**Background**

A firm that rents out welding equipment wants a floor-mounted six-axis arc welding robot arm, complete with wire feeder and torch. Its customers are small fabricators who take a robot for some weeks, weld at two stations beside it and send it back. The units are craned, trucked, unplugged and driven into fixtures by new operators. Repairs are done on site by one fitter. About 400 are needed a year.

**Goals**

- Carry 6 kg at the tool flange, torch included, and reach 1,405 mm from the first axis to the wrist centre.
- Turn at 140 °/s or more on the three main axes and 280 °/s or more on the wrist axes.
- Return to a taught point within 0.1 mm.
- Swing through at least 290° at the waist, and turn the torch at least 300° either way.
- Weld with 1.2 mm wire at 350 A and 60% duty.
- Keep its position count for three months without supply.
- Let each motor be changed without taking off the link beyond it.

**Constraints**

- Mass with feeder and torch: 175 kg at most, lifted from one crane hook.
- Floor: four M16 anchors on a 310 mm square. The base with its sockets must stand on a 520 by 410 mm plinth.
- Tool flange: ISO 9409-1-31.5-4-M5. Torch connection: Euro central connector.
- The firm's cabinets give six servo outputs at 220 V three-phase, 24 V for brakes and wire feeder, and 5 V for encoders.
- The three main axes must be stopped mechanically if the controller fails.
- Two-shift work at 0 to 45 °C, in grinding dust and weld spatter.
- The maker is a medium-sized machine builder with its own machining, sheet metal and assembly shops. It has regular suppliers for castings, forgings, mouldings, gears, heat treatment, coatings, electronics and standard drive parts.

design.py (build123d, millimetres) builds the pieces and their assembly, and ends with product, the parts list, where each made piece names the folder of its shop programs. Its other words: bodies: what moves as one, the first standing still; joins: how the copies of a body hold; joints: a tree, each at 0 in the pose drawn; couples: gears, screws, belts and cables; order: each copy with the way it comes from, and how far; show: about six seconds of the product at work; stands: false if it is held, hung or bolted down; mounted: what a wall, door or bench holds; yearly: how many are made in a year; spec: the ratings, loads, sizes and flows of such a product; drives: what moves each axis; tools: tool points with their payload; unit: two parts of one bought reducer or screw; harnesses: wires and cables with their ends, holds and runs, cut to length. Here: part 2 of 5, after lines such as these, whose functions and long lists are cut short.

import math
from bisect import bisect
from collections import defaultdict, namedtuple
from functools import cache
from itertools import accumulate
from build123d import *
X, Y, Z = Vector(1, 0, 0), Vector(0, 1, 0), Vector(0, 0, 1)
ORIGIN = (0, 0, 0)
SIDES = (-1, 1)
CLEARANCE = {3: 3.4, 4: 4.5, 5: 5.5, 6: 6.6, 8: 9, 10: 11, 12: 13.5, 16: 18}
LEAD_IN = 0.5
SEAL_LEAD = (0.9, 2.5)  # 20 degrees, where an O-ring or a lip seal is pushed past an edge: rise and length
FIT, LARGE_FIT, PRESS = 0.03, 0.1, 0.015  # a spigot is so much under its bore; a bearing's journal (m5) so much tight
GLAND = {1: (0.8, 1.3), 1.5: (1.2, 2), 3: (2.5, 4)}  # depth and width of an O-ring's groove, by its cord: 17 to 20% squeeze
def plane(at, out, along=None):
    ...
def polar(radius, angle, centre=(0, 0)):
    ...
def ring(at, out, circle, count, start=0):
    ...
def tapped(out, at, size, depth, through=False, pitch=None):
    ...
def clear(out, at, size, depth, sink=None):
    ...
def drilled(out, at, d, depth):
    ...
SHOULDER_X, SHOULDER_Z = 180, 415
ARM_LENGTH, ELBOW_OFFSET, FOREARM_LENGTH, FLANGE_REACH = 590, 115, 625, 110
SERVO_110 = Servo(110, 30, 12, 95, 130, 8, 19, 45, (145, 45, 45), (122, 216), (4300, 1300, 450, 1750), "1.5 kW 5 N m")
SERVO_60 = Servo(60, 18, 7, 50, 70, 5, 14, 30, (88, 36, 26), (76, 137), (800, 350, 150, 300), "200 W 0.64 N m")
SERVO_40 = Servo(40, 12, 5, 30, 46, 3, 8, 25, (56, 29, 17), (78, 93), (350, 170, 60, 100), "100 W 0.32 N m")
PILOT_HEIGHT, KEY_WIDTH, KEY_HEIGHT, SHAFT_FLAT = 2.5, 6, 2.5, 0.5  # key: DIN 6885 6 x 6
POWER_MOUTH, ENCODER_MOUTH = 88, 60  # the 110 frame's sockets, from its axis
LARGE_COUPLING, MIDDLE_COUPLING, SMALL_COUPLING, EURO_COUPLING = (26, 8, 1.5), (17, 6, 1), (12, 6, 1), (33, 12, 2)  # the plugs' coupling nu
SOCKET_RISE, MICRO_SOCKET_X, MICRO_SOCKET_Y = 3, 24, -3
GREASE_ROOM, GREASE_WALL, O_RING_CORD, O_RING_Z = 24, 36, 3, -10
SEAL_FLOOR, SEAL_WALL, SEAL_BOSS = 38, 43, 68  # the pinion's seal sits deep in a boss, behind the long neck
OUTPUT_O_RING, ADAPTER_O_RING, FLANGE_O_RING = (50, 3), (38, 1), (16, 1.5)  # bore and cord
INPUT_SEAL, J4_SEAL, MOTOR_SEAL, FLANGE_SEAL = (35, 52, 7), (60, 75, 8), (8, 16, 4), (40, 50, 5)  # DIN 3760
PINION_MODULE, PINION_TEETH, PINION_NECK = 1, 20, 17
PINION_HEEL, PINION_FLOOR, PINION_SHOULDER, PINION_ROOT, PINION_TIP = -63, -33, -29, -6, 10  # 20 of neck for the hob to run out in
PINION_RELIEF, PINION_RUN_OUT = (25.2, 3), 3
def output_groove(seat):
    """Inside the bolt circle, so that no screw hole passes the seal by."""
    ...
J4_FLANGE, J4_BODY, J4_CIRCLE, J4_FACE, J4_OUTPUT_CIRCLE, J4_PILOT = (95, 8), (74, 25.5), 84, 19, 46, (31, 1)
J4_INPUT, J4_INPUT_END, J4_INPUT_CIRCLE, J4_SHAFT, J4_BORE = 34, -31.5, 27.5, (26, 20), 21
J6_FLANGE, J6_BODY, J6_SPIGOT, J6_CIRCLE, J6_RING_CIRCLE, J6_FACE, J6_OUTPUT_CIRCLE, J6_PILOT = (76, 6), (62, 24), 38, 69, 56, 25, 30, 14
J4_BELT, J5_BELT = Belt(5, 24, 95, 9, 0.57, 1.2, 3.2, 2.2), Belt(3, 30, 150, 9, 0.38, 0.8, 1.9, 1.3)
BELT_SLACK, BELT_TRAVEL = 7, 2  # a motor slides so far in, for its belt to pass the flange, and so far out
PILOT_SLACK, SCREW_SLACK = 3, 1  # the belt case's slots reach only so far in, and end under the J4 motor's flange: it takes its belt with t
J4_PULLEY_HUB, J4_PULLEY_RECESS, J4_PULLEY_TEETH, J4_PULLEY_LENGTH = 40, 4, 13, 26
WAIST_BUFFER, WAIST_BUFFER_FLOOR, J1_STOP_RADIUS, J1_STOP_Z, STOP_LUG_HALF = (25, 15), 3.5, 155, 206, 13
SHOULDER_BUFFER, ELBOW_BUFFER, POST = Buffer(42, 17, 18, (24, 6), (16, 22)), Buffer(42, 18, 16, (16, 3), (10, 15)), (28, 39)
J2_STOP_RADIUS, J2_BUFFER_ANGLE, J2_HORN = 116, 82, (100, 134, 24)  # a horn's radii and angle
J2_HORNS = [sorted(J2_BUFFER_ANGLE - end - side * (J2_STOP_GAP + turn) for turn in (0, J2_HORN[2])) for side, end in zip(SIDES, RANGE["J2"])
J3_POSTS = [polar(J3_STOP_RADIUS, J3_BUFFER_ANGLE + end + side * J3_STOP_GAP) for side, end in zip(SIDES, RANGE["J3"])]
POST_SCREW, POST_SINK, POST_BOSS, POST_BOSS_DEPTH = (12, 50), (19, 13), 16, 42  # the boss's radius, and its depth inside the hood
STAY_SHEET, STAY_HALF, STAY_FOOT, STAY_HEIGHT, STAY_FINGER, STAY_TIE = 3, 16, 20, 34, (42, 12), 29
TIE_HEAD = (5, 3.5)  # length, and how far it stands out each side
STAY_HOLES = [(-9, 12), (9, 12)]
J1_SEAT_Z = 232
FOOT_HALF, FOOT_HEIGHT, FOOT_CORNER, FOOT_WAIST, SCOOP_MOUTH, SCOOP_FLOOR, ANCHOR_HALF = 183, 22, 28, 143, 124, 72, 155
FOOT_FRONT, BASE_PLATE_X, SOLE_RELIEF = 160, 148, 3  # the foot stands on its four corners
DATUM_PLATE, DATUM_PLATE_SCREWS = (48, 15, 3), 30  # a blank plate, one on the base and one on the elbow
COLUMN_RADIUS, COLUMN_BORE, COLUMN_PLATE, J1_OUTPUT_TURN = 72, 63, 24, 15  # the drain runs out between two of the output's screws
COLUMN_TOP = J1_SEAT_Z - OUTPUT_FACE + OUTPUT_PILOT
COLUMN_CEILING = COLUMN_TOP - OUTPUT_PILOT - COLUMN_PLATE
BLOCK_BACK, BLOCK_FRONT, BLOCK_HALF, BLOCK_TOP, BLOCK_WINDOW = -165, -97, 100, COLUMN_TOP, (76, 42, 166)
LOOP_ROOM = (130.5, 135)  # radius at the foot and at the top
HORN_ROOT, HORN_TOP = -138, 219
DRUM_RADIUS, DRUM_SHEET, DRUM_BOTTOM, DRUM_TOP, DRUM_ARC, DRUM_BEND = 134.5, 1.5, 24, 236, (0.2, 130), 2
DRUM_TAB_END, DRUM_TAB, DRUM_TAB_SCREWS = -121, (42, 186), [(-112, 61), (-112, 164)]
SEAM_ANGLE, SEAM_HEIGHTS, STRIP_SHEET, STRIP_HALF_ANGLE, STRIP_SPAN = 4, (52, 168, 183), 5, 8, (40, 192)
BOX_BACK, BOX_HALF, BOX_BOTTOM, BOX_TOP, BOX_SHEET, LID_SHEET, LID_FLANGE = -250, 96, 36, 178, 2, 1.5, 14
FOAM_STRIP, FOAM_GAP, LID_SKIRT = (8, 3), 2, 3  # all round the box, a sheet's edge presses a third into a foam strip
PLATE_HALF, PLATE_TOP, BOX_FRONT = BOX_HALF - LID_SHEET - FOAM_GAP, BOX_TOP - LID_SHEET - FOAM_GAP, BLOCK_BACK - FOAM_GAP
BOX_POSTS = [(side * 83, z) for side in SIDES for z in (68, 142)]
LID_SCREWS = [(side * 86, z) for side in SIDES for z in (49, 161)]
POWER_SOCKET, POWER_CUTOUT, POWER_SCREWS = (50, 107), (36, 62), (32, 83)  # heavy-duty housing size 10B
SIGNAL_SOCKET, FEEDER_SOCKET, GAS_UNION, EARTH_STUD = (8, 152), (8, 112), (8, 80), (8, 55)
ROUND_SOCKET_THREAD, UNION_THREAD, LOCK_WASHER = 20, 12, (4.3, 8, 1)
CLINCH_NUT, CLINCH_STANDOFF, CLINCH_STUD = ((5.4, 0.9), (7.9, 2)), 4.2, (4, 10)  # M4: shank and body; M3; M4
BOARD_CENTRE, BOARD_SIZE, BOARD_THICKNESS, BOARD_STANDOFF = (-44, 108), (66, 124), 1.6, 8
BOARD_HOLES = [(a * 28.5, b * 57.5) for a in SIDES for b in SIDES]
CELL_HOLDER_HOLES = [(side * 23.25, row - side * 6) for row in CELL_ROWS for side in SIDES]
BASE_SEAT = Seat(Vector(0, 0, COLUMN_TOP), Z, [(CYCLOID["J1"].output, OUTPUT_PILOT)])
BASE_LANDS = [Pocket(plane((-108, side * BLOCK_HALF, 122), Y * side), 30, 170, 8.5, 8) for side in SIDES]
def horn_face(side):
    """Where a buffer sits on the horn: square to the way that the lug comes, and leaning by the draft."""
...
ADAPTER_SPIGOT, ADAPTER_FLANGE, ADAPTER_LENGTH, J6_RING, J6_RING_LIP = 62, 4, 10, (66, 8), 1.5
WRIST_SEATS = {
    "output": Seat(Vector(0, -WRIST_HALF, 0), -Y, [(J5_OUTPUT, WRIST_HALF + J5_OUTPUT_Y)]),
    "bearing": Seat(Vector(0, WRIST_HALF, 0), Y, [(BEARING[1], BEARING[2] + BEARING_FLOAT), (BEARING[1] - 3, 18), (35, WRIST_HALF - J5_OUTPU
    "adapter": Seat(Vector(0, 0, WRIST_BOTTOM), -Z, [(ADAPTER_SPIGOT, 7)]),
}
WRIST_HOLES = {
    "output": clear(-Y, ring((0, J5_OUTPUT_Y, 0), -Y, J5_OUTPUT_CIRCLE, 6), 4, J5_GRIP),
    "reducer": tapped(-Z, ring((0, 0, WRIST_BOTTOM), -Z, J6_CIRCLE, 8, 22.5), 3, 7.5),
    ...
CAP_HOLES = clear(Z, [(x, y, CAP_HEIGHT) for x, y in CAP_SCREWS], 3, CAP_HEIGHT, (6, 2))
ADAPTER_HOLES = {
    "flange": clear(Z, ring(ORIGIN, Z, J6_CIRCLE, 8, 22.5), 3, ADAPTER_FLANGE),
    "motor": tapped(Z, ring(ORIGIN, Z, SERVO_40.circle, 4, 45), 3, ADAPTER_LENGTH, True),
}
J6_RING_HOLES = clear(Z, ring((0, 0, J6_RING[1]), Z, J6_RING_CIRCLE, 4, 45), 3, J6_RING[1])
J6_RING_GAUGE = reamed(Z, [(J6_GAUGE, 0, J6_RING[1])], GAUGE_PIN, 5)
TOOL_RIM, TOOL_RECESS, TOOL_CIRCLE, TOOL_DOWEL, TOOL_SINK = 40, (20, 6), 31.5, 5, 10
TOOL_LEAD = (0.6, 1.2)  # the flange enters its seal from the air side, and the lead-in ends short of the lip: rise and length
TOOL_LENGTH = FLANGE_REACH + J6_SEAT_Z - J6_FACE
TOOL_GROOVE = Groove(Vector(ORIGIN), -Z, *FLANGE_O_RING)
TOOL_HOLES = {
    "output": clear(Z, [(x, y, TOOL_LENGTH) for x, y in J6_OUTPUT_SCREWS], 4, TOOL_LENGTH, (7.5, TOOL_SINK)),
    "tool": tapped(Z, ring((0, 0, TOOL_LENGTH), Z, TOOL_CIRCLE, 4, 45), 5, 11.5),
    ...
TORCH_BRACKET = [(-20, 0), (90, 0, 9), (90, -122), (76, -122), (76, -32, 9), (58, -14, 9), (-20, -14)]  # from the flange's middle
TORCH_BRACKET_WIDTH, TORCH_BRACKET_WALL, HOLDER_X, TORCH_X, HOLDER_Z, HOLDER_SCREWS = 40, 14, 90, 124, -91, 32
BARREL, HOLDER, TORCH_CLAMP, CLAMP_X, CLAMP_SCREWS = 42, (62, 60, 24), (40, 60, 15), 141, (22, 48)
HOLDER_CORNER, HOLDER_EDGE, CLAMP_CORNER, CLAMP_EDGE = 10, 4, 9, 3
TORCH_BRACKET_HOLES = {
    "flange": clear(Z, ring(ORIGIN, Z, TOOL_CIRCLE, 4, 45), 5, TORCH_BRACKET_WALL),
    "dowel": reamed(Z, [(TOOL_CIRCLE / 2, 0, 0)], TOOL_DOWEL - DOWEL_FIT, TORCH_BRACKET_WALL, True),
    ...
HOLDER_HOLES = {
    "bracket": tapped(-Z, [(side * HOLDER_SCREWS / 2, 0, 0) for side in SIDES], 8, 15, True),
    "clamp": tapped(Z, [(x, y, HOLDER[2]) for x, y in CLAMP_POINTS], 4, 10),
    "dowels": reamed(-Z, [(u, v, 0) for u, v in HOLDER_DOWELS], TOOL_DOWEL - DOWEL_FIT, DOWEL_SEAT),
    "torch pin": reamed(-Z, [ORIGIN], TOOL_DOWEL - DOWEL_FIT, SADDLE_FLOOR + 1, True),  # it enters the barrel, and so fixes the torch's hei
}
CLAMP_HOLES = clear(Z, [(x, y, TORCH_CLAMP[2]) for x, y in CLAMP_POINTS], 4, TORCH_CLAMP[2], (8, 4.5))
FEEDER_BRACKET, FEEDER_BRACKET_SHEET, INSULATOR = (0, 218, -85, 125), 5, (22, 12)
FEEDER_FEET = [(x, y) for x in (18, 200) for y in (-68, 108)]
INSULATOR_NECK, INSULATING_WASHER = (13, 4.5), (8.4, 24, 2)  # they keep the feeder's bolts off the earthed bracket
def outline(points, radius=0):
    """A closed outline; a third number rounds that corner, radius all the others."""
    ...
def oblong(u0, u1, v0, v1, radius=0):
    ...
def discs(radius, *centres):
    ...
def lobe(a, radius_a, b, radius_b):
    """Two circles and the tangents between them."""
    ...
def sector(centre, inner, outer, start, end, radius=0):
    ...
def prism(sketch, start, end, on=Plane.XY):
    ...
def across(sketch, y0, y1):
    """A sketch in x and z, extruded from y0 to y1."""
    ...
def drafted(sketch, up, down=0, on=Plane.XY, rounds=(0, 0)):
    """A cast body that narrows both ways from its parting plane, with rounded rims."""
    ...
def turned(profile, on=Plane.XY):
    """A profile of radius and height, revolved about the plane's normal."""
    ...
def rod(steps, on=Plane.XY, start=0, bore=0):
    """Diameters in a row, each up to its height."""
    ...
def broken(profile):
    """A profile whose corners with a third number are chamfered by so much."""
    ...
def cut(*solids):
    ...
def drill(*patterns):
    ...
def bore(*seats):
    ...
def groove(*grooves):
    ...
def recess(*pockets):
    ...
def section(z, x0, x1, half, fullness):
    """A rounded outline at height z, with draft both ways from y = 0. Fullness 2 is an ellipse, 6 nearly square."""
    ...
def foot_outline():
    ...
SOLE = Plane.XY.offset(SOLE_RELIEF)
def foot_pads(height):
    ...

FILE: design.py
def stop_horn():
    with BuildPart() as horn:
        add(drafted(oblong(BLOCK_BACK, HORN_ROOT, -20, 20), HORN_TOP - BLOCK_TOP, on=Plane.XY.offset(BLOCK_TOP)))
        for side in SIDES:
            split(bisect_by=horn_face(side), keep=Keep.BOTTOM)
    return horn.part


@cache
def base_skin():
    on_foot = Plane.XY.offset(FOOT_HEIGHT)
    with BuildPart() as base:
        add(drafted(foot_outline(), FOOT_HEIGHT - SOLE_RELIEF, on=SOLE, rounds=(2, 0)))
        add(foot_pads(SOLE_RELIEF))
        # Rear block, with a wall on it that closes the drum
        add(drafted(oblong(BLOCK_BACK - 5, BLOCK_FRONT, -BLOCK_HALF - 5, BLOCK_HALF + 5), BLOCK_TOP - FOOT_HEIGHT, on=on_foot))
        add(drafted(sector((0, 0), 128, 142.5, 139, 221), DRUM_TOP - BLOCK_TOP, on=Plane.XY.offset(BLOCK_TOP)))
        add(stop_horn())
        cut(turned([(0, FOOT_HEIGHT), (LOOP_ROOM[0], FOOT_HEIGHT, 4), (LOOP_ROOM[1], DRUM_TOP + 1), (0, DRUM_TOP + 1)]))
        # Locating pad, blended into the block
        add(drafted(oblong(BLOCK_BACK, -106, -138, -102, 4), 10, on=on_foot))
        with BuildSketch(Plane.YZ.offset(BLOCK_BACK)):
            add(outline([(-100, FOOT_HEIGHT), (-100, 56), (-104, 56), (-104.6, FOOT_HEIGHT + 9.5, 18), (-124, FOOT_HEIGHT + 9.5), (-124, FOOT_HEIGHT)]))
        extrude(amount=41)
        # Column
        add(turned([(0, FOOT_HEIGHT - 1), (COLUMN_RADIUS + 9, FOOT_HEIGHT - 1), (COLUMN_RADIUS, FOOT_HEIGHT, 7), (COLUMN_RADIUS - 3.5, COLUMN_TOP), (0, COLUMN_TOP)]))
    return base.part


def column_room():
    return turned([(0, SOLE_RELIEF), (COLUMN_BORE, SOLE_RELIEF), (COLUMN_BORE - 4, COLUMN_CEILING, 2), (0, COLUMN_CEILING)])


def base_window():
    half, sill, lintel = BLOCK_WINDOW
    return prism(oblong(-half, half, sill, lintel, 10), BLOCK_BACK - 10, -100, Plane.YZ)


def make_base():
    with BuildPart() as base:
        add(base_skin())
        cut(column_room(), base_window(), prism(oblong(BLOCK_BACK - 10, BLOCK_BACK, -BLOCK_HALF - 6, BLOCK_HALF + 6), FOOT_HEIGHT, BLOCK_TOP))
        bore(BASE_SEAT)
        groove(output_groove(BASE_SEAT))
        recess(*BASE_LANDS)
        drill(*BASE_HOLES.values(), *HORN_THREADS)
    return base.part


def drum_flat():
    """The short flat between the rolled part and the tab's bend, and where the tab starts."""
    end, bend, outer = math.radians(DRUM_ARC[1]), math.radians(DRUM_ARC[1] - 90), DRUM_BEND + DRUM_SHEET
    length = (DRUM_RADIUS * math.sin(end) - BLOCK_HALF - outer * (1 - math.cos(bend))) / math.sin(bend)
    return length, DRUM_RADIUS * math.cos(end) - length * math.cos(bend) - outer * math.sin(bend)


def seam_places(radius, side):
    out = Vector(polar(1, side * SEAM_ANGLE))
    return [plane(out * radius + Z * z, out, Z) for z in SEAM_HEIGHTS]


def make_far_drum_cover():
    length, tab_start = drum_flat()
    with BuildPart() as cover:
        add(prism(sector((0, 0), DRUM_RADIUS, DRUM_RADIUS + DRUM_SHEET, *DRUM_ARC), DRUM_BOTTOM, DRUM_TOP))
        flat = Plane.XY.rotated((0, 0, DRUM_ARC[1]))
        add(prism(oblong(DRUM_RADIUS, DRUM_RADIUS + DRUM_SHEET, 0, length - 1), DRUM_BOTTOM, DRUM_TOP, flat))
        add(prism(oblong(DRUM_RADIUS, DRUM_RADIUS + DRUM_SHEET, length - 1, length), *DRUM_TAB, flat))
        add(prism(sector((tab_start, BLOCK_HALF + DRUM_BEND + DRUM_SHEET), DRUM_BEND, DRUM_BEND + DRUM_SHEET, 270, DRUM_ARC[1] + 180), *DRUM_TAB))
        add(prism(oblong(DRUM_TAB_END, tab_start, BLOCK_HALF, BLOCK_HALF + DRUM_SHEET), *DRUM_TAB))
        drill(clear(Y, [(x, BLOCK_HALF + DRUM_SHEET, z) for x, z in DRUM_TAB_SCREWS], 5, DRUM_SHEET))
        cut(*(rod([(CLEARANCE[4], 3)], at, -1) for at in seam_places(DRUM_RADIUS, 1)))
    return cover.part


def make_near_drum_cover():
    with BuildPart() as cover:
        add(make_far_drum_cover())
        mirror(about=Plane.XZ, mode=Mode.REPLACE)
    return cover.part


def make_seam_strip():
    with BuildPart() as strip:
        add(prism(sector((0, 0), DRUM_RADIUS - STRIP_SHEET, DRUM_RADIUS, -STRIP_HALF_ANGLE, STRIP_HALF_ANGLE), *STRIP_SPAN))
        cut(*(rod([(4, 1)], at, -STRIP_SHEET - 1) for side in SIDES for at in seam_places(DRUM_RADIUS, side)))
    return strip.part


POWER_SCREW_POINTS = [(POWER_SOCKET[0] + a * POWER_SCREWS[0] / 2, POWER_SOCKET[1] + b * POWER_SCREWS[1] / 2) for a in SIDES for b in SIDES]
BOARD_POINTS = [(BOARD_CENTRE[0] + u, BOARD_CENTRE[1] + v) for u, v in BOARD_HOLES]


def connector_cutouts():
    """In y and z."""
    with BuildSketch() as cutouts:
        with Locations(POWER_SOCKET):
            RectangleRounded(*POWER_CUTOUT, 2)
        add(discs(ROUND_SOCKET_THREAD / 2 + 0.15, SIGNAL_SOCKET, FEEDER_SOCKET))
        add(discs(UNION_THREAD / 2 + 0.15, GAS_UNION))
        add(discs(CLEARANCE[5] / 2, *BOX_POSTS))
        add(discs(CLINCH_NUT[0][0] / 2, *LID_SCREWS, *POWER_SCREW_POINTS))
        add(discs(CLINCH_STANDOFF / 2, *BOARD_POINTS))
        add(discs(CLINCH_STUD[0] / 2, EARTH_STUD))
    return cutouts.sketch


def make_connector_plate():
    outer, floor = BOX_BACK - BOX_SHEET, BOX_BOTTOM + BOX_SHEET
    with BuildPart() as plate:
        add(across(outline([(outer, PLATE_TOP), (outer, BOX_BOTTOM, 2 * BOX_SHEET), (BOX_FRONT, BOX_BOTTOM), (BOX_FRONT, floor), (BOX_BACK, floor, BOX_SHEET), (BOX_BACK, PLATE_TOP)]), -PLATE_HALF, PLATE_HALF))
        cut(prism(connector_cutouts(), outer, BOX_BACK, Plane.YZ))
    return plate.part


LID_BACK, LID_BOTTOM = BOX_BACK - BOX_SHEET + LID_SHEET + 1, BOX_BOTTOM - LID_SKIRT
LID_LIP, LID_LIP_HALF, LID_FLANGE_TOP = 8, BOX_HALF - 4, BOX_TOP - 9.5  # the roof's flange, and where the sides' flanges end
LID_NOTCH = 6  # round the plate's screws


def make_box_lid():
    inner, roof, back = BOX_HALF - LID_SHEET, BOX_TOP - LID_SHEET, BOX_BACK - BOX_SHEET
    flange = lambda face, edge: outline([(LID_BACK, face + LID_SHEET), (back - LID_SHEET, face + LID_SHEET, 2 * LID_SHEET), (back - LID_SHEET, edge), (back, edge), (back, face, LID_SHEET), (LID_BACK, face)])
    with BuildPart() as lid:
        add(prism(outline([(0, BOX_TOP), (BOX_HALF, BOX_TOP, 2 * LID_SHEET), (BOX_HALF, LID_BOTTOM), (inner, LID_BOTTOM), (inner, roof, LID_SHEET), (0, roof)]), LID_BACK, BOX_FRONT, Plane.YZ))
        add(prism(flange(inner, inner - LID_FLANGE), LID_BOTTOM, LID_FLANGE_TOP))
        add(across(flange(roof, BOX_TOP - LID_LIP), 0, LID_LIP_HALF))
        cut(*(prism(oblong(0, y + LID_NOTCH, z - LID_NOTCH, z + LID_NOTCH), back - LID_SHEET, back, Plane.YZ) for y, z in BOX_POSTS[2:]))
        mirror(about=Plane.XZ)
        drill(clear(-X, [(back - LID_SHEET, y, z) for y, z in LID_SCREWS], 4, LID_SHEET))
    return lid.part


def make_battery_board():
    with BuildPart() as board:
        with BuildSketch():
            Rectangle(*BOARD_SIZE)
            add([discs(1.6, *BOARD_HOLES), discs(1.3, *CELL_HOLDER_HOLES)], mode=Mode.SUBTRACT)
        extrude(amount=BOARD_THICKNESS)
    return board.part


def stay_finger(middle):
    (reach, width), (length, rise) = STAY_FINGER, TIE_HEAD
    edge = [(STAY_HALF, width / 2, 0), (reach - length, width / 2, 0.5), (reach - length, width / 2 + rise, 1), (reach, width / 2 + rise, 3)]
    return outline([(x, middle + side * half, radius) for side in SIDES for x, half, radius in edge[::-side]])


def make_cable_stay():
    with BuildPart() as stay:
        add(prism(outline([(STAY_FOOT, 0), (STAY_FOOT, STAY_SHEET), (0, STAY_SHEET, STAY_SHEET), (0, STAY_HEIGHT), (-STAY_SHEET, STAY_HEIGHT), (-STAY_SHEET, 0, 2 * STAY_SHEET)]), -STAY_HALF, STAY_HALF, Plane.YZ))
        add(across(stay_finger(STAY_HEIGHT - STAY_FINGER[1] / 2), -STAY_SHEET, 0))
        drill(clear(Z, [(x, y, STAY_SHEET) for x, y in STAY_HOLES], 5, STAY_SHEET))
    return stay.part


# ---------------------------------------------------------------- Turret


def shoulder_horns():
    return [sector((SHOULDER_X, SHOULDER_Z), *J2_HORN[:2], *span, 4) for span in J2_HORNS]


@cache
def turret_skin():
    with BuildSketch() as below_rim:
        with BuildLine():
            ThreePointArc(*CUP_RIM[::-1])
            Polyline(CUP_RIM[0], (CUP_RIM[0][0], 200), (130, 200), (130, CUP_RIM[2][1]), CUP_RIM[2])
        make_face()
    with BuildPart() as turret:
        # Dome and motor cup, cut off on a rising curve
        add(turned([(0, DISC_BOTTOM + 1), (DOME_RADIUS + 9, DISC_BOTTOM + 1), (DOME_RADIUS + 9, DISC_TOP), (DOME_RADIUS, DISC_TOP + 2, 7), (DOME_RADIUS - 2, DOME_TOP - 14, 24), (CUP_RADIUS, DOME_TOP + 2, 22), (CUP_RADIUS, 460), (0, 460)]))
        add(drafted(below_rim.sketch, 125, 125, Plane.XZ), mode=Mode.INTERSECT)
        add(turned([(0, J1_SEAT_Z), (HUB_RADIUS, J1_SEAT_Z), (HUB_RADIUS, DISC_BOTTOM), (DISC_RADIUS, DISC_BOTTOM), (DISC_RADIUS, DISC_TOP - 1, 3), (0, DISC_TOP + 9)]))
        # Shoulder on its web
        add(drafted(outline(WEB_OUTLINE), WEB_NEAR, WEB_FAR, Plane.XZ, (5, 5)))
        add(drafted(discs(SHOULDER_RADIUS + 1, (SHOULDER_X, SHOULDER_Z)), -SEAT_Y, J2_MOTOR_Y, Plane.XZ, (0, 8)))
        add([drafted(horn, POST[1] - SEAT_Y, WEB_FAR - 2, Plane.XZ) for horn in shoulder_horns()])
        with BuildSketch(Plane.XZ.offset(WEB_NEAR - 8)):
            add(outline(GUSSET))
        with BuildSketch(Plane.XZ.offset(104)):
            add(outline([(106, 246), (118, 246), (114, 252), (106, 252)]))
        loft(ruled=True)
        add(drafted(outline(STOP_LUG_ROOT), STOP_ROOT_HALF, STOP_ROOT_HALF, Plane.XZ))
        add(drafted(oblong(*STOP_LUG), STOP_LUG_HALF, STOP_LUG_HALF, Plane.XZ))
        add(drafted(outline(ZERO_LUG), 54, 8, Plane.XZ))
        for x0, x1, y in STAY_PADS:
            add(drafted(oblong(x0, x1, DISC_BOTTOM + 1, STAY_Z + 4.5), max(-y, 0), max(y, 0), Plane.XZ))
    return turret.part


def motor_pad():
    half = SERVO_110.frame / 2 + 1
    return outline([(-half, -half), (half, -half), (half, half), (-half, half), (-half, 9), (-77, 9), (-77, -9), (-half, -9)], 6)


@cache
def motor_well(top):
    """The inside of the cup, with the motor's pad standing on its floor."""
    with BuildPart() as well:
        add(turned([(0, DECK_Z - DECK_PAD), (CUP_BORE, DECK_Z - DECK_PAD, 4), (CUP_BORE, top), (0, top)]))
        cut(prism(oblong(CUP_FLAT, 100, -100, 100), DECK_Z - 10, top))
        cut(prism(motor_pad(), DECK_Z - 10, DECK_Z))
    return well.part


@cache
def turret_room():
    low, high, near, far = J1_SEAT_Z + GREASE_WALL, DECK_Z - DECK_WALL, SEAT_Y + GREASE_WALL, J2_MOTOR_Y - DECK_WALL
    with BuildPart() as room:
        add(across(outline([(80, low), (155, low), (205, 315), (150, 400), (104, 400), (104, high), (80, high)], 6), 10 - WEB_NEAR, far - 2))
        cut(across(discs(SHOULDER_RADIUS, (SHOULDER_X, SHOULDER_Z)), SEAT_Y, near), across(shoulder_horns()[1], SEAT_Y, near))
        add(turned([(0, -far), (94, -far, 6), (94, -near, 6), (0, -near)], plane((SHOULDER_X, 0, SHOULDER_Z), -Y)))
        add(turned([(0, low), (101, low, 6), (101, high, 10), (0, high)]))
        cut(prism(oblong(-120, -88, -100, 100), low, high), prism(lobe(J1_PORT[:2], 10, (-100, 0), 12), low, high))
        cut(across(lobe((J2_PORT[0], J2_PORT[2]), 10, (SHOULDER_X, SHOULDER_Z + 100), 12), near, far))
        cut(*(rod([(SEAL_BOSS, SEAL_WALL)], plane(seat.at, -seat.out)) for seat in TURRET_SEATS.values() if seat.sealed))
    return room.part


def make_turret():
    with BuildPart() as turret:
        add(turret_skin())
        cut(motor_well(470), turret_room(), across(discs(SHOULDER_RADIUS + 2, (SHOULDER_X, SHOULDER_Z)), SEAT_Y, ARM_INNER))
        bore(*TURRET_SEATS.values())
        recess(CABLE_SLOT, *TURRET_LANDS.values())
        drill(*TURRET_HOLES.values())
    return turret.part


def make_slot_seal():
    edge, *span = SLOT_SEAL_NOTCH
    with BuildPart() as seal:
        with BuildSketch():
            RectangleRounded(*CABLE_SLOT[1:4])
            add(oblong(edge, CABLE_SLOT.length, *span, WAIST_TRUNK), mode=Mode.SUBTRACT)
        extrude(amount=SLOT_SEAL)
    return seal.part


def gear(module, teeth, play=0):
    """Involute teeth of 20 degrees, the first on +x; play widens them all round."""
    pitch = module * teeth / 2
    base, root, tip = pitch * math.cos(math.radians(20)), pitch - 1.25 * module + play, pitch + module + play
    involute = lambda r: math.degrees(math.tan(a := math.acos(min(base / r, 1))) - a)
    half = lambda r: 90 / teeth + math.degrees(play / pitch) + involute(pitch) - involute(r)
    with BuildSketch() as sketch:
        with BuildLine():
            for middle in (360 * k / teeth for k in range(teeth)):
                for side in SIDES:
                    Line(*(polar(r, middle + side * half(base)) for r in (root, base)))
                    ThreePointArc(*(polar(r, middle + side * half(r)) for r in (base, pitch, tip)))
                Line(polar(tip, middle - half(tip)), polar(tip, middle + half(tip)))
                Line(polar(root, middle + half(base)), polar(root, middle + 360 / teeth - half(base)))
        make_face()
    return sketch.sketch


def pinion_profile(stock=0):
    """Outside, from the heel to the tip, and inside, back again; stock is left on the ground faces."""
    hub, inside, tip = INPUT_SEAL[0] / 2 + stock, SERVO_110.shaft / 2 - stock, PINION_MODULE * (PINION_TEETH + 2) / 2
    return broken([(inside, PINION_HEEL, LEAD_IN + stock), (hub, PINION_HEEL, LEAD_IN + stock), (hub, PINION_SHOULDER - SEAL_LEAD[1]), (hub - SEAL_LEAD[0], PINION_SHOULDER), (PINION_NECK / 2, PINION_SHOULDER, 1), (PINION_NECK / 2, PINION_ROOT - PINION_RUN_OUT), (tip, PINION_ROOT),
                   (tip, PINION_TIP, 0.8), (CLEARANCE[6] / 2, PINION_TIP), (CLEARANCE[6] / 2, PINION_FLOOR), (inside, PINION_FLOOR)])


def make_input_pinion():
    with BuildSketch() as gaps:
        Circle(PINION_TEETH * PINION_MODULE)
        add(gear(PINION_MODULE, PINION_TEETH), mode=Mode.SUBTRACT)
    with BuildPart() as pinion:
        add(turned(pinion_profile()))
        cut(prism(gaps.sketch, PINION_ROOT - PINION_RUN_OUT, PINION_TIP))
        cut(rod([(PINION_RELIEF[0], PINION_FLOOR)], start=PINION_FLOOR - PINION_RELIEF[1]))
        cut(prism(oblong(0, SERVO_110.shaft / 2 + KEY_HEIGHT + 0.3, -KEY_WIDTH / 2, KEY_WIDTH / 2), PINION_HEEL, PINION_FLOOR - PINION_RELIEF[1]))
    return pinion.part


POST_BORE = CLEARANCE[POST_SCREW[0]]
POST_PROFILE = broken([(POST_BORE / 2, 0), (POST[0] / 2, 0, LEAD_IN), (POST[0] / 2, POST[1], 1), (POST_SINK[0] / 2, POST[1], LEAD_IN), (POST_SINK[0] / 2, POST[1] - POST_SINK[1]), (POST_BORE / 2, POST[1] - POST_SINK[1])])


def make_stop_post():
    with BuildPart() as post:
        revolve(Plane.XZ * outline(POST_PROFILE), Axis.Z)
    return post.part


# ---------------------------------------------------------------- Lower arm


def arm_outline(inset=0):
    """Two round ends, a bowed back and a hollow front, all tangent."""
    def centre(to_foot, to_head):
        z = (to_foot**2 - to_head**2 + ARM_LENGTH**2) / (2 * ARM_LENGTH)
        return Vector(math.sqrt(to_foot**2 - z**2), z)

    foot, head = Vector(0, 0), Vector(0, ARM_LENGTH)
    with BuildSketch() as sketch:
        with BuildLine():
            back, front = (ThreePointArc(*(c + (p - c).normalized() * radius for p in (foot, head / 2, head)))
                           for c, radius in ((centre(ARM_BACK - ARM_FOOT, ARM_BACK - ARM_HEAD), ARM_BACK - inset), (centre(ARM_FRONT + ARM_FOOT, ARM_FRONT + ARM_HEAD), ARM_FRONT + inset)))
            ThreePointArc(back @ 0, (0, inset - ARM_FOOT), front @ 0)
            ThreePointArc(front @ 1, (0, ARM_LENGTH + ARM_HEAD - inset), back @ 1)
        make_face()
    return sketch.sketch


def arm_dish(wall=0):
    """From the inner face down to the parting; with a wall."""
    depth = ARM_INNER - ARM_PARTING + wall
    return turned([(0, wall), (ARM_DISH_MOUTH + wall / 2, wall), (ARM_DISH_FLOOR + wall / 2, depth, 10), (0, depth)], plane((ARM_DISH_CENTRE[0], ARM_INNER, ARM_DISH_CENTRE[1]), -Y))


@cache
def arm_skin():
    parting = Plane.XZ.offset(-ARM_PARTING)
    with BuildPart() as arm:
        add(drafted(arm_outline(), ARM_PARTING - ARM_OUTER, ARM_INNER - ARM_PARTING, parting, (ARM_EDGE, 0)))
        for centre, radius, start, end in ARM_LUGS:
            add(drafted(sector(centre, 55, radius, start, end, 4), 0, ARM_INNER - ARM_PARTING, parting))
        cut(arm_dish())
    return arm.part


@cache
def arm_room(beyond=1):
    """The hollow for the harness and its two windows."""
    with BuildSketch() as hollow:
        add(arm_outline(ARM_WALL + 1))
        add(oblong(-200, 200, *ARM_ROOM), mode=Mode.INTERSECT)
        fillet(hollow.vertices(), 8)
    with BuildPart() as room:
        add(across(hollow.sketch, ARM_OUTER + ARM_WALL, ARM_INNER - ARM_WALL))
        cut(arm_dish(ARM_WALL))
        fillet(room.faces().filter_by(Axis.Y).edges(), 4)
        cut(*(across(oblong(*ledge, 6), ARM_LEDGE, ARM_INNER) for ledge in ARM_LEDGES))
        for window, ledge in zip(ARM_WINDOWS, ARM_LEDGES):
            add(across(lobe(*window), ARM_OUTER - beyond, ARM_FLOOR) - across(oblong(*ledge, 6), ARM_LEDGE, ARM_INNER))
        cut(across(discs(ARM_DISC[0] / 2, (0, ARM_LENGTH)), ARM_FLOOR - ARM_DISC[1], ARM_FLOOR))
        cut(rod([(ARM_EARTH_BOSS, ARM_LEDGE - ARM_EARTH.Y)], plane(ARM_EARTH, Y)))
    return room.part


def make_lower_arm():
    with BuildPart() as arm:
        add(arm_skin())
        cut(arm_room())
        bore(*ARM_SEATS.values())
        groove(*map(output_groove, ARM_SEATS.values()))
        drill(*ARM_HOLES.values())
    return arm.part


def make_arm_plate():
    length, width, sheet = ARM_PLATE
    with BuildPart() as plate:
        with BuildSketch():
            RectangleRounded(length, width, 14)
            with GridLocations(ARM_PLATE_SCREWS, 0, 2, 1):
                Circle(CLEARANCE[5] / 2, mode=Mode.SUBTRACT)
        extrude(amount=sheet)
    return plate.part


def bracket_plan(front, step, back):
    """Seen from above: wide from the apron's edge to the step, then as narrow as the foot."""
    (left, right), inner = BRACKET_SPAN, BRACKET_FOOT[0]
    return outline([(left, front, 0), (right, front, 0), (right, back, 2 * BRACKET_CORNER), (inner, back), (inner, step, 1), (left, step)], BRACKET_CORNER)


def make_cable_bracket():
    sheet, (brow, apron, slope), toe = BRACKET_SHEET, BRACKET_APRON, BRACKET_FOOT[1]
    lip, ceiling, back = polar(apron, 180 + slope, (brow, BRACKET_DECK)), BRACKET_DECK - sheet, BRACKET_RISER - sheet
    folds = outline([(toe, 0), (toe, sheet), (BRACKET_RISER, sheet, sheet), (BRACKET_RISER, BRACKET_DECK, 2 * sheet), (brow, BRACKET_DECK, 2 * sheet), lip,
                     polar(sheet, 270 + slope, lip), (brow + sheet * math.tan(math.radians(slope / 2)), ceiling, sheet), (back, ceiling, sheet), (back, 0, 2 * sheet)])
    with BuildPart() as bracket:
        add(prism(folds, *BRACKET_SPAN, Plane.YZ))
        add(prism(bracket_plan(brow - apron, BRACKET_RISER - 3 * sheet, toe), 0, BRACKET_DECK), mode=Mode.INTERSECT)
        drill(clear(Z, [(x, y, sheet) for x, y in BRACKET_HOLES], 5, sheet), drilled(Z, [(CLIP_SCREW, 0, BRACKET_DECK)], CLINCH_NUT[0][0], sheet))
    return bracket.part


def make_upper_cable_bracket():
    with BuildPart() as bracket:
        add(make_cable_bracket())
        mirror(about=Plane.YZ, mode=Mode.REPLACE)
    return bracket.part


# ---------------------------------------------------------------- Elbow


def hood(points, half, radius):
    """A box whose back and top are fully rounded."""
    with BuildPart() as part:
        add(drafted(outline(points), half, 0, Plane.XZ))
        rim = part.faces().sort_by(Axis.Y)[0].edges()
        fillet([edge for edge in rim if edge.center().Z > ELBOW_OFFSET - 20], radius)
        mirror(about=Plane.XZ)
    return part.part


NOSE_AXIS = plane((0, 0, ELBOW_OFFSET), X)

@cache
def elbow_skin():
    with BuildPart() as elbow:
        add(hood(HOOD_OUTLINE, HOOD_HALF, HOOD_ROUND))
        add(drafted(outline(NECK_OUTLINE), NECK_HALF, NECK_HALF, Plane.XZ, (6, 6)))
        add(rod([(2 * NOSE_RADIUS, NOSE_X)], NOSE_AXIS, 110))
        add(drafted(oblong(*SADDLE, 140, SADDLE_TOP + 2.5), SADDLE_HALF, SADDLE_HALF, Plane.XZ))
        for pad in FAR_PADS:
            add(drafted(oblong(*pad, 6), 0, FAR_PAD_Y, Plane.XZ))
        add(drafted(discs(ELBOW_RADIUS + 1, (0, 0)), -SEAT_Y, J3_MOTOR_Y, Plane.XZ, (0, 4)))
        for x, z in J3_POSTS:
            add(drafted(lobe((x, z), POST_BOSS, (0.7 * x, 0.7 * z), 20), -SEAT_Y, J3_MOTOR_Y - 5, Plane.XZ))
        cut(turned([(0, J3_MOTOR_Y), (MOTOR_RELIEF, J3_MOTOR_Y), (MOTOR_RELIEF + 2, FAR_PAD_Y + 10), (0, FAR_PAD_Y + 10)], plane(ORIGIN, Y)))
    return elbow.part


@cache
def elbow_room(beyond=1):
    with BuildPart() as room:
        add(hood(HOOD_ROOM, HOOD_HALF - ELBOW_WALL, HOOD_ROUND - ELBOW_WALL))
        add(across(outline(NECK_ROOM, 5), -NECK_ROOM_HALF, NECK_ROOM_HALF))
        # Metal stays round the J3 boss and behind each thread
        cut(across(discs(ELBOW_RADIUS - 1), SEAT_Y, FAR_PAD_Y), across(lobe(J3_POSTS[0], POST_BOSS, (30, 40), 20), SEAT_Y, SEAT_Y + POST_BOSS_DEPTH))
        cut(across(oblong(40, 170, 0, 82, 8), 41, FAR_PAD_Y), across(oblong(140, 185, 55, 94, 8), SEAT_Y, -23))
        add(rod([(J4_BODY[0] - 5, NOSE_X + beyond)], NOSE_AXIS, 120))
        for window in (BELT_WINDOW, SOCKET_WINDOW):
            add(across(oblong(*window, 5), 12, FAR_PAD_Y + beyond))
    return room.part


def make_elbow_housing():
    with BuildPart() as elbow:
        add(elbow_skin())
        cut(elbow_room(), prism(oblong(*SADDLE, -SADDLE_HALF - 1, SADDLE_HALF + 1), SADDLE_TOP, SADDLE_TOP + 3))
        bore(*ELBOW_SEATS.values())
        recess(ELBOW_LAND)
        drill(*ELBOW_HOLES.values())
    return elbow.part


def make_datum_plate():
    length, width, sheet = DATUM_PLATE
    with BuildPart() as plate:
        with BuildSketch():
            RectangleRounded(length, width, 3)
            with GridLocations(DATUM_PLATE_SCREWS, 0, 2, 1):
                Circle(CLEARANCE[4] / 2, mode=Mode.SUBTRACT)
        extrude(amount=sheet)
    return plate.part


def make_socket_plate():
    length, width, sheet = SOCKET_PLATE
    with BuildPart() as plate:
        with BuildSketch():
            RectangleRounded(length, width, 4)
            add(discs(CLEARANCE[4] / 2, *SOCKET_PLATE_SCREWS, TIE_POST), mode=Mode.SUBTRACT)
            for thread, centre in zip((WRIST_POWER_THREAD, WRIST_SIGNAL_THREAD), WRIST_SOCKETS):
                add(discs(thread / 2 + 0.15, centre), mode=Mode.SUBTRACT)
        extrude(amount=sheet)
    return plate.part


def belt_case_slots():
    """Middle (y, z), travel and width of the slots that the J4 motor slides in."""
    pilot, circle = ((J4_BELT.centres + (BELT_TRAVEL - slack) / 2, ELBOW_OFFSET) for slack in (PILOT_SLACK, SCREW_SLACK))
    return [(pilot, PILOT_SLACK + BELT_TRAVEL, SERVO_60.pilot + 0.2), *((polar(SERVO_60.circle / 2, 45 + 90 * k, circle), SCREW_SLACK + BELT_TRAVEL, CLEARANCE[5]) for k in range(4))]


def belt_case_room():
    return Plane.YZ.offset(CASE_BACK + CASE_WALL) * oblong(FAR_PAD_Y - 10, CASE_END - 7, ELBOW_OFFSET - CASE_ROOM, ELBOW_OFFSET + CASE_ROOM, 6.5)


def make_belt_case():
    with BuildPart() as case:
        with BuildSketch(Plane.YZ.offset(CASE_BACK)):
            add(oblong(FAR_PAD_Y, CASE_END, ELBOW_OFFSET - CASE_HALF, ELBOW_OFFSET + CASE_HALF))
            add(oblong(FAR_PAD_Y, FAR_PAD_Y + CASE_FOOT, ELBOW_OFFSET - CASE_EAR, ELBOW_OFFSET + CASE_EAR))
            for middle, travel, width in belt_case_slots():
                with Locations(middle):
                    SlotCenterToCenter(travel, width, mode=Mode.SUBTRACT)
        extrude(amount=CASE_FRONT - CASE_BACK)
        extrude(belt_case_room(), CASE_FRONT - CASE_BACK, dir=X, mode=Mode.SUBTRACT)
        drill(*BELT_CASE_HOLES.values())
    return case.part


def belt_lid_outline():
    with BuildSketch() as lid:
        add(oblong(FAR_PAD_Y + 0.2, CASE_END, ELBOW_OFFSET - CASE_HALF - 1, ELBOW_OFFSET + CASE_HALF + 1, 2))
        add(discs(CLEARANCE[3] / 2, *CASE_LID_SCREWS), mode=Mode.SUBTRACT)
    return lid.sketch


def make_belt_lid():
    with BuildPart() as lid:
        extrude(belt_lid_outline(), COVER_SHEET)
    return lid.part


def make_belt_lid_gasket():
    """Its inner edge lies against the elbow."""
    with BuildPart() as gasket:
        with BuildSketch():
            add(belt_lid_outline())
            add(oblong(FAR_PAD_Y, FAR_PAD_Y + CASE_FOOT, ELBOW_OFFSET - CASE_HALF - 1, ELBOW_OFFSET + CASE_HALF + 1))
        extrude(amount=GASKET_SHEET)
    return gasket.part


def make_j4_motor_plate():
    side, hole, sheet = NUT_PLATE
    with BuildPart() as plate:
        with BuildSketch():
            RectangleRounded(side + 1, side + 1, 5)
            Circle(hole / 2, mode=Mode.SUBTRACT)
        extrude(amount=sheet)
        drill(NUT_PLATE_THREADS)
    return plate.part


def pulley_radius(belt):
    return belt.teeth * belt.pitch / (2 * math.pi) - belt.land


def pulley_grooves(belt):
    """Round-bottomed grooves, the first on +y."""
    with BuildSketch() as grooves:
        with PolarLocations(pulley_radius(belt) - belt.depth + belt.groove, belt.teeth, 90):
            SlotCenterToCenter(belt.groove, belt.groove)
    return grooves.sketch


J4_PULLEY_PROFILE = broken([(J4_INPUT / 2, -J4_PULLEY_RECESS, LEAD_IN), (J4_PULLEY_HUB / 2, -J4_PULLEY_RECESS, LEAD_IN), (J4_PULLEY_HUB / 2, 8), (pulley_radius(J4_BELT), 10), (pulley_radius(J4_BELT), J4_PULLEY_LENGTH, LEAD_IN),
                            (J4_BORE / 2, J4_PULLEY_LENGTH, 0.3), (J4_BORE / 2, 0), (J4_INPUT / 2, 0)])


def make_j4_pulley():
    with BuildPart() as pulley:
        revolve(Plane.XZ * outline(J4_PULLEY_PROFILE), Axis.Z)
        cut(prism(pulley_grooves(J4_BELT), J4_PULLEY_TEETH, J4_PULLEY_LENGTH))
        drill(J4_PULLEY_HOLES)
    return pulley.part


J4_RING_PROFILE = broken([(J4_FLANGE[0] / 2, 0.5, LEAD_IN), (NOSE_RADIUS, 0.5, LEAD_IN), (NOSE_RADIUS, SEAL_RING_LENGTH, 1), (33, SEAL_RING_LENGTH, LEAD_IN), (33, SEAL_RING_LENGTH - 2), (J4_SEAL[1] / 2, SEAL_RING_LENGTH - 2),
                          (J4_SEAL[1] / 2, J4_FLANGE[1], 1), (J4_FLANGE[0] / 2, J4_FLANGE[1])])


def zero_notch():
    return oblong(-ZERO_PIN / 2, ZERO_PIN / 2, -NOSE_RADIUS - 4, ZERO_NOTCH[0] - NOSE_RADIUS, 1.6)


def make_j4_seal_ring():
    with BuildPart() as seal_ring:
        revolve(Plane.XZ * outline(J4_RING_PROFILE), Axis.Z)
        cut(prism(zero_notch(), SEAL_RING_LENGTH - ZERO_NOTCH[1], SEAL_RING_LENGTH))
        drill(J4_RING_HOLES)
    return seal_ring.part


# ---------------------------------------------------------------- Forearm


@cache
def cone_skin():
    with BuildPart() as cone:
        with BuildSketch(Plane.XZ):
            with BuildLine():
                Spline(*CONE_CURVE)
                Polyline(CONE_CURVE[-1], (NECK_RADIUS, CONE_FLANGE), (NECK_RADIUS, CONE_LENGTH), (0, CONE_LENGTH), (0, CONE_ROOT), (CONE_CURVE[0][0], CONE_ROOT), CONE_CURVE[0])
            make_face()
        revolve(axis=Axis.Z)
    return cone.part


@cache
def cone_room(beyond=1):
    with BuildPart() as room:
        add(turned([(0, CONE_BORE[0][1]), (*CONE_BORE[0], 8), *CONE_BORE[1:], (CONE_BORE[-1][0], CONE_LENGTH + beyond), (0, CONE_LENGTH + beyond)]))
    return room.part


CONE_HUB_PROFILE = broken([(0, -CONE_PILOT), ((J4_PILOT[0] - FIT) / 2, -CONE_PILOT, 0.3), ((J4_PILOT[0] - FIT) / 2, 0), ((SEAL_SLEEVE[0] + SLEEVE_PRESS) / 2, 0, LEAD_IN), ((SEAL_SLEEVE[0] + SLEEVE_PRESS) / 2, CONE_ROOT), (0, CONE_ROOT)])


def make_forearm_cone():
    with BuildPart() as cone:
        add(cone_skin())
        add(turned(CONE_HUB_PROFILE))
        cut(cone_room(), prism(discs(CONE_SPOT_FACE / 2, *CONE_SPOTS), CONE_FLOOR, CONE_FLOOR + 5))
        bore(CONE_SEAT)
        drill(*CONE_HOLES.values())
    return cone.part


def sleeve_profile(stock=0):
    inner, outer, start = SEAL_SLEEVE[0] / 2 - stock, J4_SEAL[0] / 2 + stock, SEAL_SLEEVE[1]
    return broken([(inner, start), (J4_SEAL[0] / 2 - SEAL_LEAD[0], start), (outer, start + SEAL_LEAD[1]), (outer, CONE_ROOT), (inner, CONE_ROOT, LEAD_IN + stock)])


def make_j4_seal_sleeve():
    with BuildPart() as sleeve:
        revolve(Plane.XZ * outline(sleeve_profile()), Axis.Z)
    return sleeve.part


def make_cable_tube():
    outer, wall, length = CABLE_TUBE
    with BuildPart() as tube:
        with BuildSketch():
            Circle(outer / 2)
            Circle(outer / 2 - wall, mode=Mode.SUBTRACT)
        extrude(amount=length)
    return tube.part


def cheek(radius):
    return lobe((J5_MOTOR_X, 0), radius, (0, 0), radius)


@cache
def fork_skin():
    with BuildPart() as fork:
        add(across(cheek(FORK_RADIUS), -FORK_HALF, FORK_HALF))
        fillet(fork.faces().filter_by(Axis.Y).edges(), FORK_EDGE)
        for x, half_width, half_height in FORK_BLEND:
            with BuildSketch(Plane.YZ.offset(x)):
                Ellipse(half_width, half_height)
        loft()
        add(rod([(2 * NECK_RADIUS, FORK_BACK + 16)], Plane.YZ, FORK_BACK))
    return fork.part


def fork_gap(beyond=1):
    return prism(outline([(FORK_CROTCH, -FORK_GAP, 8), (FORK_RADIUS + beyond, -FORK_GAP), (FORK_RADIUS + beyond, FORK_GAP), (FORK_CROTCH, FORK_GAP, 8)]), -FORK_RADIUS - beyond, FORK_RADIUS + beyond)


@cache
def fork_room(beyond=5):
    with BuildPart() as room:
        add(across(outline(FORK_ROOM), -FORK_ROOM_HALF, FORK_ROOM_HALF))
        add(across(oblong(*MOTOR_WINDOW, 6), -BAY_FLOOR - 5, BAY_FLOOR + 5))
        add(rod([(FORK_BORE, J5_MOTOR_X)], Plane.YZ, FORK_BACK - beyond))
        add(prism(outline(WIRE_WAY), -8, 8))
    return room.part


def make_wrist_fork():
    spigot, height = (NECK_SPIGOT[0] - FIT) / 2, NECK_SPIGOT[1]
    with BuildPart() as fork:
        add(fork_skin())
        add(turned(broken([(0, FORK_BACK), (spigot, FORK_BACK), (spigot, FORK_BACK - height, LEAD_IN), (0, FORK_BACK - height)]), Plane.YZ))
        cut(fork_gap(), fork_room(), *(across(cheek(BAY_RADIUS), side * BAY_FLOOR, side * FORK_HALF) for side in SIDES))
        bore(*FORK_SEATS.values())
        drill(*FORK_HOLES.values())
    return fork.part


def make_wrist_cover():
    with BuildPart() as cover:
        with BuildSketch():
            add(cheek(COVER_RADIUS))
            add(discs(CLEARANCE[3] / 2, *COVER_SCREWS), mode=Mode.SUBTRACT)
        extrude(amount=COVER_SHEET)
    return cover.part


def make_cover_gasket():
    with BuildPart() as gasket:
        with BuildSketch():
            add(cheek(COVER_RADIUS))
            add(cheek(BAY_RADIUS - 1), mode=Mode.SUBTRACT)
            add(discs(CLEARANCE[3] / 2, *COVER_SCREWS), mode=Mode.SUBTRACT)
        extrude(amount=GASKET_SHEET)
    return gasket.part


def make_j5_motor_plate():
    with BuildPart() as plate:
        with BuildSketch():
            add(outline([(-J5_PLATE_RADIUS, -J5_PLATE_RADIUS, 28), (J5_PLATE_END, -J5_PLATE_RADIUS), (J5_PLATE_END, J5_PLATE_RADIUS), (-J5_PLATE_RADIUS, J5_PLATE_RADIUS, 28)], 4))
            Circle(SERVO_40.pilot / 2 + 0.15, mode=Mode.SUBTRACT)
            with Locations(*((x + (BELT_TRAVEL - BELT_SLACK) / 2, 0) for x in J5_PLATE_SCREWS)):
                SlotCenterToCenter(BELT_SLACK + BELT_TRAVEL, CLEARANCE[4], mode=Mode.SUBTRACT)
        extrude(amount=J5_PLATE_SHEET)
        drill(J5_PLATE_THREADS)
    return plate.part


def make_belt_tensioner():
    with BuildPart() as block:
        Box(*TENSIONER, align=(Align.CENTER, Align.CENTER, Align.MIN))
        drill(*TENSIONER_HOLES.values())
    return block.part


TRUNNION_SHOULDER = BAY_FLOOR - WRIST_HALF
TRUNNION_GROOVE = TRUNNION_SHOULDER + BEARING[2]
TRUNNION_END = TRUNNION_GROOVE + 3.2
TRUNNION_PROFILE = broken([(TRUNNION_BORE / 2, -TRUNNION_FLANGE[1], LEAD_IN), (TRUNNION_FLANGE[0] / 2, -TRUNNION_FLANGE[1], LEAD_IN), (TRUNNION_FLANGE[0] / 2, 0), ((TRUNNION_SPIGOT - FIT) / 2, 0), ((TRUNNION_SPIGOT - FIT) / 2, BAY_FLOOR - FORK_GAP, LEAD_IN),
                           (16.5, BAY_FLOOR - FORK_GAP), (16.5, TRUNNION_SHOULDER), ((BEARING[0] + PRESS) / 2, TRUNNION_SHOULDER), ((BEARING[0] + PRESS) / 2, TRUNNION_END, LEAD_IN), (TRUNNION_BORE / 2, TRUNNION_END, LEAD_IN)])


def make_trunnion():
    with BuildPart() as trunnion:
        revolve(Plane.XZ * outline(TRUNNION_PROFILE), Axis.Z)
        cut(rod([(BEARING[1], TRUNNION_GROOVE + CIRCLIP[1] + 0.1)], start=TRUNNION_GROOVE, bore=CIRCLIP[0]))
        drill(TRUNNION_HOLES)
    return trunnion.part


# ---------------------------------------------------------------- Wrist


@cache
def wrist_skin():
    with BuildPart() as wrist:
        add(Solid.make_loft([section(*row) for row in WRIST_ROWS]))
        add(drafted(discs(WRIST_BOSS + 1), WRIST_HALF, WRIST_HALF, Plane.XZ))
        add(drafted(outline(WRIST_PAD), WRIST_PAD_HALF, WRIST_PAD_HALF, Plane.XZ))
    return wrist.part


@cache
def wrist_room(beyond=1):
    with BuildPart() as room:
        add(rod([(WRIST_BORE, WRIST_CEILING)], start=WRIST_BOTTOM - beyond))
        add(prism(cap_room(), WRIST_BAY_FLOOR, WRIST_TOP + beyond))
    return room.part


def make_wrist_body():
    with BuildPart() as wrist:
        add(wrist_skin())
        cut(wrist_room())
        bore(*WRIST_SEATS.values())
        drill(*WRIST_HOLES.values())
    return wrist.part


def make_wrist_cap():
    with BuildPart() as cap:
        extrude(oblong(*CAP_SPAN, -CAP_HALF, CAP_HALF, CAP_CORNER), CAP_HEIGHT)
        fillet(cap.edges().group_by(Axis.Z)[-1], CAP_EDGE)
        cut(prism(cap_room(), 0, CAP_HEIGHT - CAP_WALL))
        drill(CAP_HOLES)
    return cap.part


def make_cap_gasket():
    with BuildPart() as gasket:
        with BuildSketch():
            add(oblong(*CAP_SPAN, -CAP_HALF, CAP_HALF, CAP_CORNER))
            add([cap_room(), discs(CLEARANCE[3] / 2, *CAP_SCREWS)], mode=Mode.SUBTRACT)
        extrude(amount=GASKET_SHEET)
    return gasket.part


def cap_room():
    with BuildSketch() as room:
        for bay in CAP_ROOM:
            add(oblong(*bay, 5.5))
    return room.sketch


GLAND_DEPTH, GLAND_WIDTH = GLAND[ADAPTER_O_RING[1]]
ADAPTER_PROFILE = broken([(SERVO_40.pilot / 2, -ADAPTER_LENGTH, 0.3), ((ADAPTER_SPIGOT - FIT) / 2, -ADAPTER_LENGTH, LEAD_IN), ((ADAPTER_SPIGOT - FIT) / 2, -ADAPTER_FLANGE), (J6_FLANGE[0] / 2, -ADAPTER_FLANGE), (J6_FLANGE[0] / 2, 0, 0.3),
                          (J6_SPIGOT / 2 + GLAND_WIDTH, 0), (J6_SPIGOT / 2 + GLAND_WIDTH, -GLAND_DEPTH), (J6_SPIGOT / 2, -GLAND_DEPTH, 0.2),
                          (J6_SPIGOT / 2, -3), (MOTOR_SEAL[1] / 2, -3, 0.3), (MOTOR_SEAL[1] / 2, 3 - ADAPTER_LENGTH), (SERVO_40.pilot / 2, 3 - ADAPTER_LENGTH)])


def make_j6_adapter():
    with BuildPart() as adapter:
        revolve(Plane.XZ * outline(ADAPTER_PROFILE), Axis.Z)
        drill(*ADAPTER_HOLES.values())
    return adapter.part


J6_RING_PROFILE = broken([(J6_BODY[0] / 2, -J6_RING_LIP, 0.3), (J6_RING[0] / 2, -J6_RING_LIP, LEAD_IN), (J6_RING[0] / 2, J6_RING[1], 1), (21.5, J6_RING[1], 0.3),
                          (21.5, J6_RING[1] - J6_RING_LIP), (FLANGE_SEAL[1] / 2, J6_RING[1] - J6_RING_LIP), (FLANGE_SEAL[1] / 2, 0, LEAD_IN), (J6_BODY[0] / 2, 0)])


def make_j6_seal_ring():
    with BuildPart() as seal_ring:
        revolve(Plane.XZ * outline(J6_RING_PROFILE), Axis.Z)
        drill(J6_RING_HOLES, J6_RING_GAUGE)
    return seal_ring.part


def tool_profile(stock=0):
    """Stock is left in the recess and on the rim, which is the seal's track."""
    pilot, rim, inside = (J6_PILOT - FIT) / 2, TOOL_RIM / 2 + stock, TOOL_RECESS[0] / 2 - stock
    return broken([(0, -PILOT_HEIGHT), (pilot, -PILOT_HEIGHT, LEAD_IN), (pilot, 0), (TOOL_RIM / 2 - TOOL_LEAD[0], 0), (rim, TOOL_LEAD[1] * (1 + stock / TOOL_LEAD[0])), (rim, TOOL_LENGTH, LEAD_IN + stock), (inside, TOOL_LENGTH, 0.3 + stock),
                   (inside, TOOL_LENGTH - TOOL_RECESS[1]), (0, TOOL_LENGTH - TOOL_RECESS[1])])


def make_tool_flange():
    with BuildPart() as flange:
        revolve(Plane.XZ * outline(tool_profile()), Axis.Z)
        groove(TOOL_GROOVE)
        drill(*TOOL_HOLES.values())
    return flange.part


# ---------------------------------------------------------------- Mounts of the welding equipment


def make_torch_bracket():
    half, spigot = TORCH_BRACKET_WIDTH / 2, (TOOL_RECESS[0] - FIT) / 2
    with BuildPart() as bracket:
        add(across(outline(TORCH_BRACKET), -half, half))
        with BuildSketch():
            add(oblong(-half - 1, 0, -half - 1, half + 1))
            Circle(half, mode=Mode.SUBTRACT)
        extrude(amount=-TORCH_BRACKET_WALL, mode=Mode.SUBTRACT)
        add(turned(broken([(0, 0), (spigot, 0), (spigot, PILOT_HEIGHT, LEAD_IN), (0, PILOT_HEIGHT)])))
        drill(*TORCH_BRACKET_HOLES.values())
    return bracket.part


def make_torch_holder():
    length, width, height = HOLDER
    with BuildPart() as holder:
        with BuildSketch():
            RectangleRounded(length, width, HOLDER_CORNER)
        extrude(amount=height)
        fillet(holder.edges().group_by(Axis.Z)[0], HOLDER_EDGE)
        cut(prism(discs(BARREL / 2, (0, TORCH_X - HOLDER_X)), -length, length, Plane.YZ))
        drill(*HOLDER_HOLES.values())
    return holder.part


def make_torch_clamp():
    length, width, height = TORCH_CLAMP
    with BuildPart() as clamp:
        with BuildSketch():
            RectangleRounded(length, width, CLAMP_CORNER)
        extrude(amount=height)
        fillet(clamp.edges().group_by(Axis.Z)[-1], CLAMP_EDGE)
        cut(prism(discs(BARREL / 2, (0, TORCH_X - CLAMP_X)), -length, length, Plane.YZ))
        drill(CLAMP_HOLES)
    return clamp.part


def make_feeder_bracket():
    with BuildPart() as bracket:
        with BuildSketch():
            add(oblong(*FEEDER_BRACKET, 6))
            add([discs(CLEARANCE[8] / 2, *SADDLE_SCREWS), discs(INSULATOR_NECK[0] / 2 + 0.2, *FEEDER_FEET)], mode=Mode.SUBTRACT)
        extrude(amount=FEEDER_BRACKET_SHEET)
    return bracket.part


INSULATOR_PROFILE = broken([(CLEARANCE[8] / 2, -INSULATOR_NECK[1]), (INSULATOR_NECK[0] / 2, -INSULATOR_NECK[1], LEAD_IN), (INSULATOR_NECK[0] / 2, 0), (INSULATOR[0] / 2, 0),
                            (INSULATOR[0] / 2, INSULATOR[1], 1), (CLEARANCE[8] / 2, INSULATOR[1])])


def make_feeder_insulator():
    with BuildPart() as insulator:
        revolve(Plane.XZ * outline(INSULATOR_PROFILE), Axis.Z)
    return insulator.part


# ---------------------------------------------------------------- Bought: servo motors


def servo_section(servo, inset=0):
    half = servo.frame / 2 - inset
    return outline(broken([(a * half, b * half, servo.corner) for a, b in ((-1, -1), (1, -1), (1, 1), (-1, 1))]))


def servo_holes(servo):
    return clear(Z, ring((0, 0, servo.flange), Z, servo.circle, 4, 45), servo.screw, servo.flange)


def shaft_section(d, play=0):
    """Keyed from 19 across, with a flat below."""
    with BuildSketch() as shaft:
        Circle(d / 2 + play)
        if d >= 19:
            add(oblong(0, d / 2 + KEY_HEIGHT, -KEY_WIDTH / 2, KEY_WIDTH / 2))
        else:
            add(oblong(d / 2 - SHAFT_FLAT + play, d, -d, d), mode=Mode.SUBTRACT)
    return shaft.sketch


def coupling(size, mouth=ORIGIN, out=Z):
    """The thread that a plug's coupling nut runs on."""
    return tapped(-out, [mouth], *size[:2], True, size[2])


def stub(thread):
    return rod([(thread.d, thread.depth)], plane(thread.at[0], -thread.out))


def socket_thread(servo, which):
    large = servo is SERVO_110
    return coupling(LARGE_COUPLING if large else (MIDDLE_COUPLING, SMALL_COUPLING)[which], ((POWER_MOUTH, ENCODER_MOUTH)[which] if large else servo.frame / 2 + SOCKET_RISE, 0, servo.sockets[which]), X)


def socket_boss(servo, which):
    """The power (0) or encoder (1) socket."""
    z, side = servo.sockets[which], servo.frame / 2
    if servo is SERVO_40:
        return prism(oblong(side - 2, MICRO_SOCKET_X + 4.2, MICRO_SOCKET_Y - 6.5, MICRO_SOCKET_Y), z - 6 - which, z + 6 + which)
    with BuildPart() as boss:
        if servo is SERVO_110:
            add(rod([(38, 76), (27, POWER_MOUTH)] if which == 0 else [(30, ENCODER_MOUTH)], plane((0, 0, z), X), side - 14))
        else:
            add(prism(oblong(side - 4, side + SOCKET_RISE, -10, 10), z - 10, z + 10))
        add(stub(socket_thread(servo, which)))
    return boss.part


def make_servo_stator(servo):
    length = servo.lengths[0]
    with BuildPart() as stator:
        with BuildSketch():
            RectangleRounded(servo.frame, servo.frame, servo.screw)
        extrude(amount=servo.flange)
        add(prism(servo_section(servo), servo.flange, length))
        add(rod([(servo.pilot - FIT, 0)], start=-PILOT_HEIGHT))
        if servo.sockets[0] < length:
            add(socket_boss(servo, 0))
        cut(rod([(servo.shaft + 0.1, servo.flange + 2), (servo.frame / 2 + 1, length - 8), (servo.shaft + 0.1, length)], start=-PILOT_HEIGHT))
        drill(servo_holes(servo))
    return stator.part


def make_servo_rotor(servo):
    stator, brake, _ = servo.lengths
    keyed = servo.shaft >= 19
    with BuildPart() as rotor:
        add(prism(shaft_section(servo.shaft), 4 * keyed - servo.shaft_length, 27 - servo.shaft_length if keyed else -7.5))
        add(rod([(servo.shaft, servo.flange + 2.1), (servo.frame / 2, stator - 8.1), (servo.shaft, stator + brake + 6)], start=-servo.shaft_length if keyed else -7.5))
        drill(*shaft_threads(servo))
    return rotor.part


def shaft_threads(servo):
    return [tapped(-Z, [(0, 0, -servo.shaft_length)], *{19: (6, 16), 14: (5, 12), 8: (3, 8)}[servo.shaft])]
